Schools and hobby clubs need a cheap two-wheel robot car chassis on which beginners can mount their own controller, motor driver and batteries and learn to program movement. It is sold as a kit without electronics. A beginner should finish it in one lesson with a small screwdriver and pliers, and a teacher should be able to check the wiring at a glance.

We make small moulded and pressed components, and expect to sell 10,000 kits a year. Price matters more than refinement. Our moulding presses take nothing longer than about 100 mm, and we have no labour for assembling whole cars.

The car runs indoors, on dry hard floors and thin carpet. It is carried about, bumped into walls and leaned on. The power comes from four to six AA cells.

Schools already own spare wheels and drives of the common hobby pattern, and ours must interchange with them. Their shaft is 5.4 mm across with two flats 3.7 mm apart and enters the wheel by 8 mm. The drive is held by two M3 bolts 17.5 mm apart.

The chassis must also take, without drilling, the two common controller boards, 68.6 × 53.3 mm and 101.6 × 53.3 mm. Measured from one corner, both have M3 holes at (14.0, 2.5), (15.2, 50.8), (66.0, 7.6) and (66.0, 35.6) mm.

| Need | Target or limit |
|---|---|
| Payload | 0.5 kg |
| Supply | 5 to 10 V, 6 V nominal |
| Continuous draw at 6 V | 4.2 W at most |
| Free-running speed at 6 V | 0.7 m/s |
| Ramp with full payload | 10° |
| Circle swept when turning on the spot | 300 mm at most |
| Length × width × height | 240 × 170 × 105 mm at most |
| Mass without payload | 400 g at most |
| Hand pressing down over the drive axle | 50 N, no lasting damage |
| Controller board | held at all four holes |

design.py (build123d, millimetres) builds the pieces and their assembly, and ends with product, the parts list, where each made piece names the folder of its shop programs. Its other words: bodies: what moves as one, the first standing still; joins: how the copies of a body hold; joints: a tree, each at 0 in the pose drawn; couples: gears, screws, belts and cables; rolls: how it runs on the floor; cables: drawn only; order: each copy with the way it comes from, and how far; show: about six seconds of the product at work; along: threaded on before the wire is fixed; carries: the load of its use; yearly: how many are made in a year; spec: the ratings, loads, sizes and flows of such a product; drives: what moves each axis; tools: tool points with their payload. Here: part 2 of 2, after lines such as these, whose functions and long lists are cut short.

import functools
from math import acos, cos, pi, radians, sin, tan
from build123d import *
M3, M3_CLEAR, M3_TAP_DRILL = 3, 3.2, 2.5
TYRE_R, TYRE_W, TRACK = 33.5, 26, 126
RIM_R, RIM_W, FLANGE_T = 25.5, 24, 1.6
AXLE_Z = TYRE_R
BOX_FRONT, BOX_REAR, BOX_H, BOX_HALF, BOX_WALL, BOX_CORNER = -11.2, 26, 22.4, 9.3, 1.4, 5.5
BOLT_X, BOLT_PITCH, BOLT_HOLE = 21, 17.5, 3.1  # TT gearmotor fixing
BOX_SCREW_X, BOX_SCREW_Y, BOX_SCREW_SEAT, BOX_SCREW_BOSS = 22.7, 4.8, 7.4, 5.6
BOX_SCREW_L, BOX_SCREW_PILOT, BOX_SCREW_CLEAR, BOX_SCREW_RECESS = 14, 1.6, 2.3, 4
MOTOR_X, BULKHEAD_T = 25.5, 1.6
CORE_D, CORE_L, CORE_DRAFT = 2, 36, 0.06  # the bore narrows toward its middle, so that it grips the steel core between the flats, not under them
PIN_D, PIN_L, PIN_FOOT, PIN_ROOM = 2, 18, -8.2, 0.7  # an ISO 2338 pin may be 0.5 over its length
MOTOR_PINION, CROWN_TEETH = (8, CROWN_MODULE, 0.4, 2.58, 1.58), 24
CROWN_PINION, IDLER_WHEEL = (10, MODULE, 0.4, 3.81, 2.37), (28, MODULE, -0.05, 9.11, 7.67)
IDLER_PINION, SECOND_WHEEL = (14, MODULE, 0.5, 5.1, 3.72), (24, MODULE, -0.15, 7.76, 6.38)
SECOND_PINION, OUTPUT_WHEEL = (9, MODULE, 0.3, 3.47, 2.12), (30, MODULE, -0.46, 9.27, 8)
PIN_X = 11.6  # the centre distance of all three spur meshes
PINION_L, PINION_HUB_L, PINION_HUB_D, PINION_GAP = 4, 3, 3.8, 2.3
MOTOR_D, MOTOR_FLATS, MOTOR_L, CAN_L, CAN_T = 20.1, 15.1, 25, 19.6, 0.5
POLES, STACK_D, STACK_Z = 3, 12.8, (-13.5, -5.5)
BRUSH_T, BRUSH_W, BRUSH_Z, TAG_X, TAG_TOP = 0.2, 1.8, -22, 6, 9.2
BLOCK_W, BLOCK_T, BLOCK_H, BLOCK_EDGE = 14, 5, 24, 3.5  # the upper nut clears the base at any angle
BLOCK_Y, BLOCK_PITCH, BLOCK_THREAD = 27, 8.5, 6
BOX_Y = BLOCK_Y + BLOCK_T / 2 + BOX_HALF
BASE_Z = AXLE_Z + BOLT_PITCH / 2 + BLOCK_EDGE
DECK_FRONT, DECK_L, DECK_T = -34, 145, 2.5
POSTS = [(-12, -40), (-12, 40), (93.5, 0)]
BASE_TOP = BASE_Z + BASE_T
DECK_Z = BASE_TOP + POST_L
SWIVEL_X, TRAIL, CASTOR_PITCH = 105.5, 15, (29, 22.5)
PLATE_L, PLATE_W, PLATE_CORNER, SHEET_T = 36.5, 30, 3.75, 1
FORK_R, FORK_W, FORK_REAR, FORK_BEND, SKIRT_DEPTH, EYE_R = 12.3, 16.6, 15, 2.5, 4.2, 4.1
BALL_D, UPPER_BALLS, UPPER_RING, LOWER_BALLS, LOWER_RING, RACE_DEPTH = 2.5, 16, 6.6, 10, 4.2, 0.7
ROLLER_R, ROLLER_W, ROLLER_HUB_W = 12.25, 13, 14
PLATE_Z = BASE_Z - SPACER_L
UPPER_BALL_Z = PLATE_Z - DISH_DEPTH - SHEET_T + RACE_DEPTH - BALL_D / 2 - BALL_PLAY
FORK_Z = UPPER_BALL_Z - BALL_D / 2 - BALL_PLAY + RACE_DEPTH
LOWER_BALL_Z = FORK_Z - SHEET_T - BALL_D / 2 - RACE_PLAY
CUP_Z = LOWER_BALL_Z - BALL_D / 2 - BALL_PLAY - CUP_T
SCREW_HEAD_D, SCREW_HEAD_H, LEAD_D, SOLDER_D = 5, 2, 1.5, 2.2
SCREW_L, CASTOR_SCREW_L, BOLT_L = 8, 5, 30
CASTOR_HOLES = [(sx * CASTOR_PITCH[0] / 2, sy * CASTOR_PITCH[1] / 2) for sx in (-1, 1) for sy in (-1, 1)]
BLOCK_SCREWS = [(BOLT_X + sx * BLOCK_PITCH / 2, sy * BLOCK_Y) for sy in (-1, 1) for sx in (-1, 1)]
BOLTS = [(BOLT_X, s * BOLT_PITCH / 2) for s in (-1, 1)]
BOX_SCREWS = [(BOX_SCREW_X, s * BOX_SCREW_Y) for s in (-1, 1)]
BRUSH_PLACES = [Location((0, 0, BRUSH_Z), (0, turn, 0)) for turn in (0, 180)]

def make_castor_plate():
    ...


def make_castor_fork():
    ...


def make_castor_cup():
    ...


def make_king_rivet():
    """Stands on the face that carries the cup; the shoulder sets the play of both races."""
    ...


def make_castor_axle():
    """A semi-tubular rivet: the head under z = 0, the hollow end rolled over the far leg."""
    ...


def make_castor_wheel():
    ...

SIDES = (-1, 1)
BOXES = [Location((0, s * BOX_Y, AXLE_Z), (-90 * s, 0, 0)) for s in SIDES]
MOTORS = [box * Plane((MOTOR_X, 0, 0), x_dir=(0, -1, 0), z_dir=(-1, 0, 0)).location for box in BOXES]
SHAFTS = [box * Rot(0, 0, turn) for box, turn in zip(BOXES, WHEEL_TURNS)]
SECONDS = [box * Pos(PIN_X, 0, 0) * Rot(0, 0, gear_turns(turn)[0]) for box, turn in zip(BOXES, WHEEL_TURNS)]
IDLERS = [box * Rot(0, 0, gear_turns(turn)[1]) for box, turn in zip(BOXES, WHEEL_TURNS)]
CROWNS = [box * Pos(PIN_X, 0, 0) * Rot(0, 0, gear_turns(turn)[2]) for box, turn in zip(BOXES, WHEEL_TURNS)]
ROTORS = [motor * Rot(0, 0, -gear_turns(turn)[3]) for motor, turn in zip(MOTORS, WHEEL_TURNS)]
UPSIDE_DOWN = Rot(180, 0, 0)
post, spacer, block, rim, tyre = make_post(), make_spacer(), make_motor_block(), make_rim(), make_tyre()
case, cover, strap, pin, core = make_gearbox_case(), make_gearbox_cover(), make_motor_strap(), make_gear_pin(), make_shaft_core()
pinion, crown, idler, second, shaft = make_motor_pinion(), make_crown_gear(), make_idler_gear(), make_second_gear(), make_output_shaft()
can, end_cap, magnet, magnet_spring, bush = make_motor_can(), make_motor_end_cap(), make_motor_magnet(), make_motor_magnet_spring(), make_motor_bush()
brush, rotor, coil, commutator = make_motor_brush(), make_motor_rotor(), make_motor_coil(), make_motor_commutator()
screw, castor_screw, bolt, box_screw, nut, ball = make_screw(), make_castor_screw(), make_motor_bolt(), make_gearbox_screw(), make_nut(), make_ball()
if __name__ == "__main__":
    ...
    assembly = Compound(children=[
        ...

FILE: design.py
        *[Location((BOLT_X, s * BLOCK_Y, BASE_Z)) * block for s in SIDES],  # Motor block
        *[box * case for box in BOXES],  # Gearbox case
        *[box * cover for box in BOXES],  # Gearbox cover
        *[box * Pos(PIN_X, 0, PIN_FOOT) * pin for box in BOXES],  # Gear pin
        *[place * crown for place in CROWNS],  # Crown gear
        *[place * idler for place in IDLERS],  # Idler gear
        *[place * second for place in SECONDS],  # Second gear
        *[place * shaft for place in SHAFTS],  # Output shaft
        *[place * core for place in SHAFTS],  # Shaft core
        *[box * Pos(x, y, BOX_SCREW_SEAT) * box_screw for box in BOXES for x, y in BOX_SCREWS],  # Gearbox screw
        *[motor * can for motor in MOTORS],  # Motor can
        *[motor * end_cap for motor in MOTORS],  # Motor end cap
        *[motor * Rot(0, 0, turn) * magnet for motor in MOTORS for turn in (0, 180)],  # Motor magnet
        *[motor * magnet_spring for motor in MOTORS],  # Motor magnet spring
        *[motor * Pos(0, 0, z) * bush for motor in MOTORS for z in (0, -MOTOR_L - 0.4)],  # Motor bush
        *[motor * place * brush for motor in MOTORS for place in BRUSH_PLACES],  # Motor brush
        *[place * rotor for place in ROTORS],  # Motor rotor
        *[place * Rot(0, 0, 360 * k / POLES) * coil for place in ROTORS for k in range(POLES)],  # Motor coil
        *[place * commutator for place in ROTORS],  # Motor commutator
        *[place * Pos(0, 0, PINION_GAP) * pinion for place in ROTORS],  # Motor pinion
        *[box * strap for box in BOXES],  # Motor strap
        *[box * Pos(x, y, BOX_HALF) * bolt for box in BOXES for x, y in BOLTS],  # Motor bolt
        *[box * Pos(x, y, -BOX_HALF - BLOCK_T) * UPSIDE_DOWN * nut for box in BOXES for x, y in BOLTS],  # Nut
        *[place * Pos(0, 0, (TRACK + RIM_W) / 2 - BOX_Y) * rim for place in SHAFTS],  # Rim
        *[Location((0, s * TRACK / 2, AXLE_Z), (90, 0, 0)) * tyre for s in SIDES],  # Tyre
        Location((SWIVEL_X, 0, PLATE_Z)) * make_castor_plate(),  # Castor plate-1
        Location((SWIVEL_X, 0, FORK_Z)) * make_castor_fork(),  # Castor fork-1
        Location((SWIVEL_X, 0, CUP_Z)) * make_castor_cup(),  # Castor cup-1
        Location((SWIVEL_X, 0, CUP_Z)) * make_king_rivet(),  # King rivet-1
        *[Pos(SWIVEL_X, 0, LOWER_BALL_Z) * place * ball for place in PolarLocations(LOWER_RING, LOWER_BALLS)],  # Ball
        *[Pos(SWIVEL_X, 0, UPPER_BALL_Z) * place * ball for place in PolarLocations(UPPER_RING, UPPER_BALLS)],  # Ball
        Location((SWIVEL_X + TRAIL, FORK_W / 2, ROLLER_R), (90, 0, 0)) * make_castor_axle(),  # Castor axle-1
        Location((SWIVEL_X + TRAIL, 0, ROLLER_R), (90, 0, 0)) * make_castor_wheel(),  # Castor wheel-1
        *[Pos(x, y, BASE_Z) * UPSIDE_DOWN * screw for x, y in POSTS],  # Screw
        *[Pos(x, y, BASE_TOP) * screw for x, y in BLOCK_SCREWS],  # Screw
        *[Pos(SWIVEL_X + x, y, BASE_TOP) * screw for x, y in CASTOR_HOLES],  # Screw
        *[Pos(x, y, DECK_Z + DECK_T) * screw for x, y in POSTS],  # Screw
        *[Pos(SWIVEL_X + x, y, PLATE_Z - SHEET_T) * UPSIDE_DOWN * castor_screw for x, y in CASTOR_HOLES],  # Castor screw
    ])


# ---------------------------------------------------------------- product

def copies(name, first, last):
    return [f"{name}-{k}" for k in range(first, last + 1)]


def made(folder, material, finish, **more):
    return {"folder": folder, "material": material, "finish": finish, **more}


def thread(male, z0, z1, x=0):
    return {"male": male, "d": M3, "pitch": 0.5, "from": [x, 0, z0], "to": [x, 0, z1]}


def m3_screw(length, lock=""):
    return {"bought": f"pan head screw M3x{length}, cross recess, 5 mm head{lock}", "material": "steel", "finish": "nickel", "threads": [thread(True, 0, -length)]}


def motor_part(material, finish, grams):
    return {"bought": "DC motor size 130, brushed, knurled shaft, 5-10 V, 6 V 2.1 W", "material": material, "finish": finish, "grams": grams}


def drive_side(n):
    """Bodies, joints, couples and assembly steps of the left (n = 1) or right (n = 2) drive."""
    s, side = SIDES[n - 1], ("left", "right")[n - 1]
    one = lambda *names: [f"{name}-{n}" for name in names]
    two = lambda name: copies(name, 2 * n - 1, 2 * n)
    outboard, inboard, rear = [0, s, 0], [0, -s, 0], [1, 0, 0]
    turning = one("Motor rotor", "Motor commutator") + copies("Motor coil", POLES * (n - 1) + 1, POLES * n)
    fixed = one("Motor can", "Motor end cap", "Motor magnet spring") + two("Motor magnet") + two("Motor bush") + two("Motor brush")
    hinge = lambda body, x, axis=(0, -1, 0): {"name": f"{side} {body}", "type": "hinge", "on": "frame", "moves": f"{side} {body}", "at": [x, s * BOX_Y, AXLE_Z], "axis": list(axis)}
    mesh = lambda follows, drive, ratio, *pair: {"follows": f"{side} {follows}", "drive": f"{side} {drive}", "ratio": ratio, "between": one(*pair)}
    put = lambda names, way, travel: {"put": names, "from": way, "travel": travel}
    return {
        "bodies": {f"{side} wheel": one("Output shaft", "Shaft core", "Rim", "Tyre"), f"{side} second gear": one("Second gear"), f"{side} idler": one("Idler gear"),
                   f"{side} crown gear": one("Crown gear"), f"{side} rotor": turning + one("Motor pinion")},
        "joints": [hinge("wheel", 0), hinge("second gear", PIN_X), hinge("idler", 0), hinge("crown gear", PIN_X), hinge("rotor", MOTOR_X, rear)],
        "couples": [mesh("second gear", "wheel", -OUTPUT_WHEEL[0] / SECOND_PINION[0], "Second gear", "Output shaft"),
                    mesh("idler", "second gear", -SECOND_WHEEL[0] / IDLER_PINION[0], "Idler gear", "Second gear"),
                    mesh("crown gear", "idler", -IDLER_WHEEL[0] / CROWN_PINION[0], "Crown gear", "Idler gear"),
                    mesh("rotor", "crown gear", -s * CROWN_TEETH / MOTOR_PINION[0], "Motor pinion", "Crown gear")],
        "joins": [[*one("Motor pinion", "Motor rotor"), "press"],
                  *[[*one("Gear pin", half), "press"] for half in ("Gearbox case", "Gearbox cover")],
                  [*one("Gearbox cover", "Gearbox case"), "press"],  # the two pegs at the nose
                  [*one("Shaft core", "Output shaft"), "press"],
                  [*one("Rim", "Output shaft"), "press"],  # pushed on by hand: the flats grip it and drive it
                  [*one("Tyre", "Rim"), "press"],  # stretched over the flanges, and held by its beads' tension
                  *[[*one("Motor strap", half), "snap"] for half in ("Gearbox case", "Gearbox cover")]],  # stretched and hooked on
        # The winding has 8.3 ohm, and the wheel gets 0.13 N m for each A over the 0.12 A of idle running: stalled, 0.078 N m on 6 V and 0.14 (peak) on 10 V.
        # Rated is what it gives for good, at 0.35 A (1 W of heat, 125 rpm on 6 V); speed is that on 6 V with no load.
        "drives": [{"joint": f"{side} wheel", "by": one("Motor can", "Motor rotor"), "rated": 0.03, "peak": 0.14, "speed": 1200}],
        "order": [
            {"group": f"{side} motor", "steps": [{"put": fixed + turning}, put(one("Motor pinion"), [-1, 0, 0], 12)]},
            {"group": f"{side} wheel", "steps": [{"put": one("Rim")}, put(one("Tyre"), outboard, 30)]},
            {"group": f"{side} shaft", "steps": [{"put": one("Output shaft")}, put(one("Shaft core"), outboard, 40)]},
            {"group": f"{side} drive", "steps": [
                {"put": one("Gearbox case")},
                *[put(one(name), outboard, 35) for name in ("Gear pin", "Crown gear", "Idler gear", "Second gear")],
                put([f"@{side} shaft"], outboard, 35), put(one("Gearbox cover"), outboard, 35),
                put(two("Gearbox screw"), outboard, 16), put([f"@{side} motor"], rear, 25), put(one("Motor strap"), rear, 28),
                put(one("Motor block"), inboard, 15), put(two("Motor bolt"), outboard, 35), put(two("Nut"), inboard, 10),
                put([f"@{side} wheel"], outboard, 15)]}],
    }


def lead(n, colour, *way):
    """A motor lead: the bead of solder on its tag, its run along way, and its stripped, tinned end."""
    tag = MOTORS[n - 1] * Pos((TAG_X + BRUSH_T / 2) * (1 if colour == "red" else -1), TAG_TOP, BRUSH_Z)
    points = [tag.position, *map(Vector, way)]
    ways = [(points[min(k + 1, len(points) - 1)] - points[max(k - 1, 0)]).normalized() for k in range(len(points))]
    through = [["frame", [round(v, 2) for v in p], [round(v, 2) for v in w]] for p, w in zip(points, ways)]
    bead = [["frame", [round(v, 2) for v in tag.position + Vector(s * SOLDER_D / 2, 0, 0)], [1, 0, 0]] for s in (-1, 1)]
    return [{"d": SOLDER_D, "finish": "tin", "through": bead}, {"d": LEAD_D, "finish": f"{colour} plastic", "through": through[:-1]},
            {"d": 0.6, "finish": "tin", "through": through[-2:]}]


LEFT, RIGHT = drive_side(1), drive_side(2)
UP, DOWN = [0, 0, 1], [0, 0, -1]
YELLOW, WHITE = "#e6dc28 plastic", "white plastic"
PATCH = ", nylon locking patch"  # liquid threadlocker would craze the acrylic

product = {
    "name": "Two-wheel robot car chassis",
    "yearly": 10000,
    "pieces": {
        "Base": made("base", "acrylic", "clear"),
        "Deck": made("deck", "acrylic", "clear"),
        "Post": made("post", "brass C360", "brass"),
        "Spacer": made("spacer", "brass C360", "brass"),
        "Motor block": made("motor_block", "aluminium 6061-T6", "aluminium"),
        "Gearbox case": made("gearbox_case", "ABS", YELLOW),
        "Gearbox cover": made("gearbox_cover", "ABS", YELLOW),
        "Motor pinion": made("motor_pinion", "acetal (POM)", WHITE),
        "Crown gear": made("crown_gear", "acetal (POM)", WHITE),
        "Idler gear": made("idler_gear", "PA6", WHITE),  # runs on the acetal shaft, between two acetal gears
        "Second gear": made("second_gear", "acetal (POM)", WHITE),
        "Output shaft": made("output_shaft", "acetal (POM)", WHITE),
        "Motor strap": made("motor_strap", "TPU", "clear"),
        "Rim": made("rim", "ABS", YELLOW),
        "Tyre": made("tyre", "rubber NR", "black rubber"),
        "Castor plate": made("castor_plate", "steel DC01", "zinc steel"),
        "Castor fork": made("castor_fork", "steel DC01", "zinc steel"),
        "Castor cup": made("castor_cup", "steel DC01", "zinc steel"),
        "King rivet": made("king_rivet", "cold-heading steel C10C", "zinc steel", set=True),
        "Castor axle": made("castor_axle", "cold-heading steel C10C", "zinc steel", set=True),
        "Castor wheel": made("castor_wheel", "PP", "#d8d8d6 plastic"),
        "Motor can": motor_part("steel", "zinc steel", 5.2),
        "Motor end cap": motor_part("PA6", "black plastic", 1),
        "Motor magnet": motor_part("ferrite", "dark grey paint", 2.3),
        "Motor magnet spring": motor_part("spring steel", "steel", 0.07),
        "Motor bush": motor_part("sintered bronze", "bronze", 0.15),
        "Motor brush": motor_part("phosphor bronze", "copper", 0.05),
        "Motor rotor": motor_part("steel", "steel", 4.6),
        "Motor coil": motor_part("copper", "copper", 0.7),
        "Motor commutator": motor_part("copper", "copper", 0.3),
        "Gear pin": {"bought": f"ISO2338 {PIN_D}x{PIN_L}"},
        "Shaft core": {"bought": f"steel pin {CORE_D}x{CORE_L}, ground, hardened to 550 HV or more", "material": "steel", "finish": "steel"},
        "Ball": {"bought": "BALL 2.5"},
        "Gearbox screw": {"bought": f"TAPPING 2x{BOX_SCREW_L}"},
        "Nut": {"bought": "ISO10511 M3"},
        "Screw": m3_screw(SCREW_L, PATCH),
        "Castor screw": m3_screw(CASTOR_SCREW_L, PATCH),
        "Motor bolt": m3_screw(BOLT_L),
    },
    "bodies": {"frame": ["Base-1"], **LEFT["bodies"], **RIGHT["bodies"], "castor fork": ["Castor fork-1", "Castor axle-1"], "castor wheel": ["Castor wheel-1"]},
    "joins": [*LEFT["joins"], *RIGHT["joins"], ["King rivet-1", "Castor plate-1", "stake"],
              ["Castor axle-1", "Castor fork-1", "stake"]],  # its hollow end is rolled over to a stop, so that the legs don't pinch the wheel
    "joints": [*LEFT["joints"], *RIGHT["joints"],
               {"name": "castor swivel", "type": "hinge", "on": "frame", "moves": "castor fork", "at": [SWIVEL_X, 0, FORK_Z], "axis": UP},
               {"name": "castor wheel", "type": "hinge", "on": "castor fork", "moves": "castor wheel", "at": [SWIVEL_X + TRAIL, 0, ROLLER_R], "axis": [0, -1, 0]}],
    "couples": LEFT["couples"] + RIGHT["couples"],
    "drives": LEFT["drives"] + RIGHT["drives"],
    "rolls": {"along": [-1, 0, 0], "wheels": [["left wheel", "Tyre-1"], ["right wheel", "Tyre-2"], ["castor wheel", "Castor wheel-1"]]},
    "tools": [{"on": "Deck-1", "at": [DECK_FRONT + DECK_L / 2, 0, DECK_Z + DECK_T], "payload_kg": 0.5}],  # no tool: the user's boards and cells
    "carries": [{"on": ["Deck-1"], "newtons": 5}],
    # One rail: 5 to 10 V DC (6 V nominal), 0.35 A a motor at rated torque and 1.2 A at most stalled, from the user's cells and switch, which is the stop.
    # A stalled motor heats by up to 15 K a second, and no supply fuse tells a stall from a start: the user's driver must cut a channel out after 2 s over 0.4 A.
    # Left motor: channel A of the user's H-bridge, by its red and black lead. Right motor: channel B, likewise. The leads are 24 AWG, good for 3.5 A.
    # The kit has no board, cell, fuse, plug, clip, brake, encoder or sensor: the leads hang from their tags, clear of the castor's sweep, and end tinned.
    "cables": [
        *lead(1, "black", (47, -52, 35), (55.5, -54, 27.5), (67.5, -53, 20), (79.5, -50, 13), (87, -45.5, 9), (88.5, -38, 7.5), (86.5, -29.5, 7), (86, -26.5, 7)),
        *lead(1, "red", (52, -52.5, 26.5), (63.5, -50, 18), (76.5, -48, 10), (89, -46.5, 4.5), (97, -43, 3), (101.5, -32, 4.5), (102, -28.5, 5)),
        *lead(2, "red", (56.5, 51, 35.5), (71.5, 47, 31), (82.5, 39, 25), (87.5, 32, 18.5), (87.5, 26, 12), (83.5, 18.5, 6.5), (79, 9, 3), (77.5, 4.5, 1.5)),
        *lead(2, "black", (56.5, 51, 27.5), (71.5, 49, 27), (84, 44, 22.5), (92.5, 38, 17.5), (98.5, 32.5, 11), (97.5, 29.5, 5.5), (95.5, 27, 4.5)),
    ],
    # The maker presses the cores into the shafts, closes the gearmotors, rivets the castor and fits the tyres; the buyer adds blocks, wheels and spacers, and does the rest.
    "order": [
        *LEFT["order"], *RIGHT["order"],
        {"group": "castor", "steps": [
            {"put": ["King rivet-1"]},
            {"put": ["Castor cup-1"], "from": UP, "travel": 12},
            *[{"put": [name], "from": UP, "travel": 12} for name in copies("Ball", 1, LOWER_BALLS)],
            {"put": ["Castor fork-1"], "from": UP, "travel": 30},
            *[{"put": [name], "from": UP, "travel": 10} for name in copies("Ball", LOWER_BALLS + 1, LOWER_BALLS + UPPER_BALLS)],
            {"put": ["Castor plate-1"], "from": UP, "travel": 10},
            {"put": ["Castor wheel-1"], "from": DOWN, "travel": 25},
            {"put": ["Castor axle-1"], "from": [0, 1, 0], "travel": 25},
            {"put": copies("Spacer", 1, 4), "from": UP, "travel": 10},
            {"put": copies("Castor screw", 1, 2), "from": DOWN, "travel": 30},
            # The fork is swung out of the way of the rear screws, which then go straight in too
            *[{"put": [name], "path": [[0, 0, -8], [0, 15 * s, 0]]} for name, s in zip(copies("Castor screw", 3, 4), SIDES)]]},
        {"put": ["Base-1"]},
        {"put": copies("Post", 1, 3), "from": UP, "travel": 10},
        {"put": copies("Screw", 1, 3), "from": DOWN, "travel": 12},
        {"put": ["@left drive"], "from": DOWN, "travel": 30},
        {"put": ["@right drive"], "from": DOWN, "travel": 30},
        {"put": copies("Screw", 4, 7), "from": UP, "travel": 12},
        {"put": ["@castor"], "from": DOWN, "travel": 15},
        {"put": copies("Screw", 8, 11), "from": UP, "travel": 45},
        {"put": ["Deck-1"], "from": UP, "travel": 10},
        {"put": copies("Screw", 12, 14), "from": UP, "travel": 12},
    ],
    "show": [
        {"move": {"roll": 240}, "seconds": 2},
        {"move": {"roll": 200, "castor swivel": 180}, "seconds": 1},
        {"move": {"roll": -40}, "seconds": 2},
        {"move": {"roll": 0, "castor swivel": 360}, "seconds": 1},
    ],
    "spec": {"size": [217, 152, 93], "grams": 330, "volts": 6, "watts": 4.2,
             "loads": [{"joint": drive["joint"], "newton_metres": drive["peak"]} for drive in LEFT["drives"] + RIGHT["drives"]]},
}
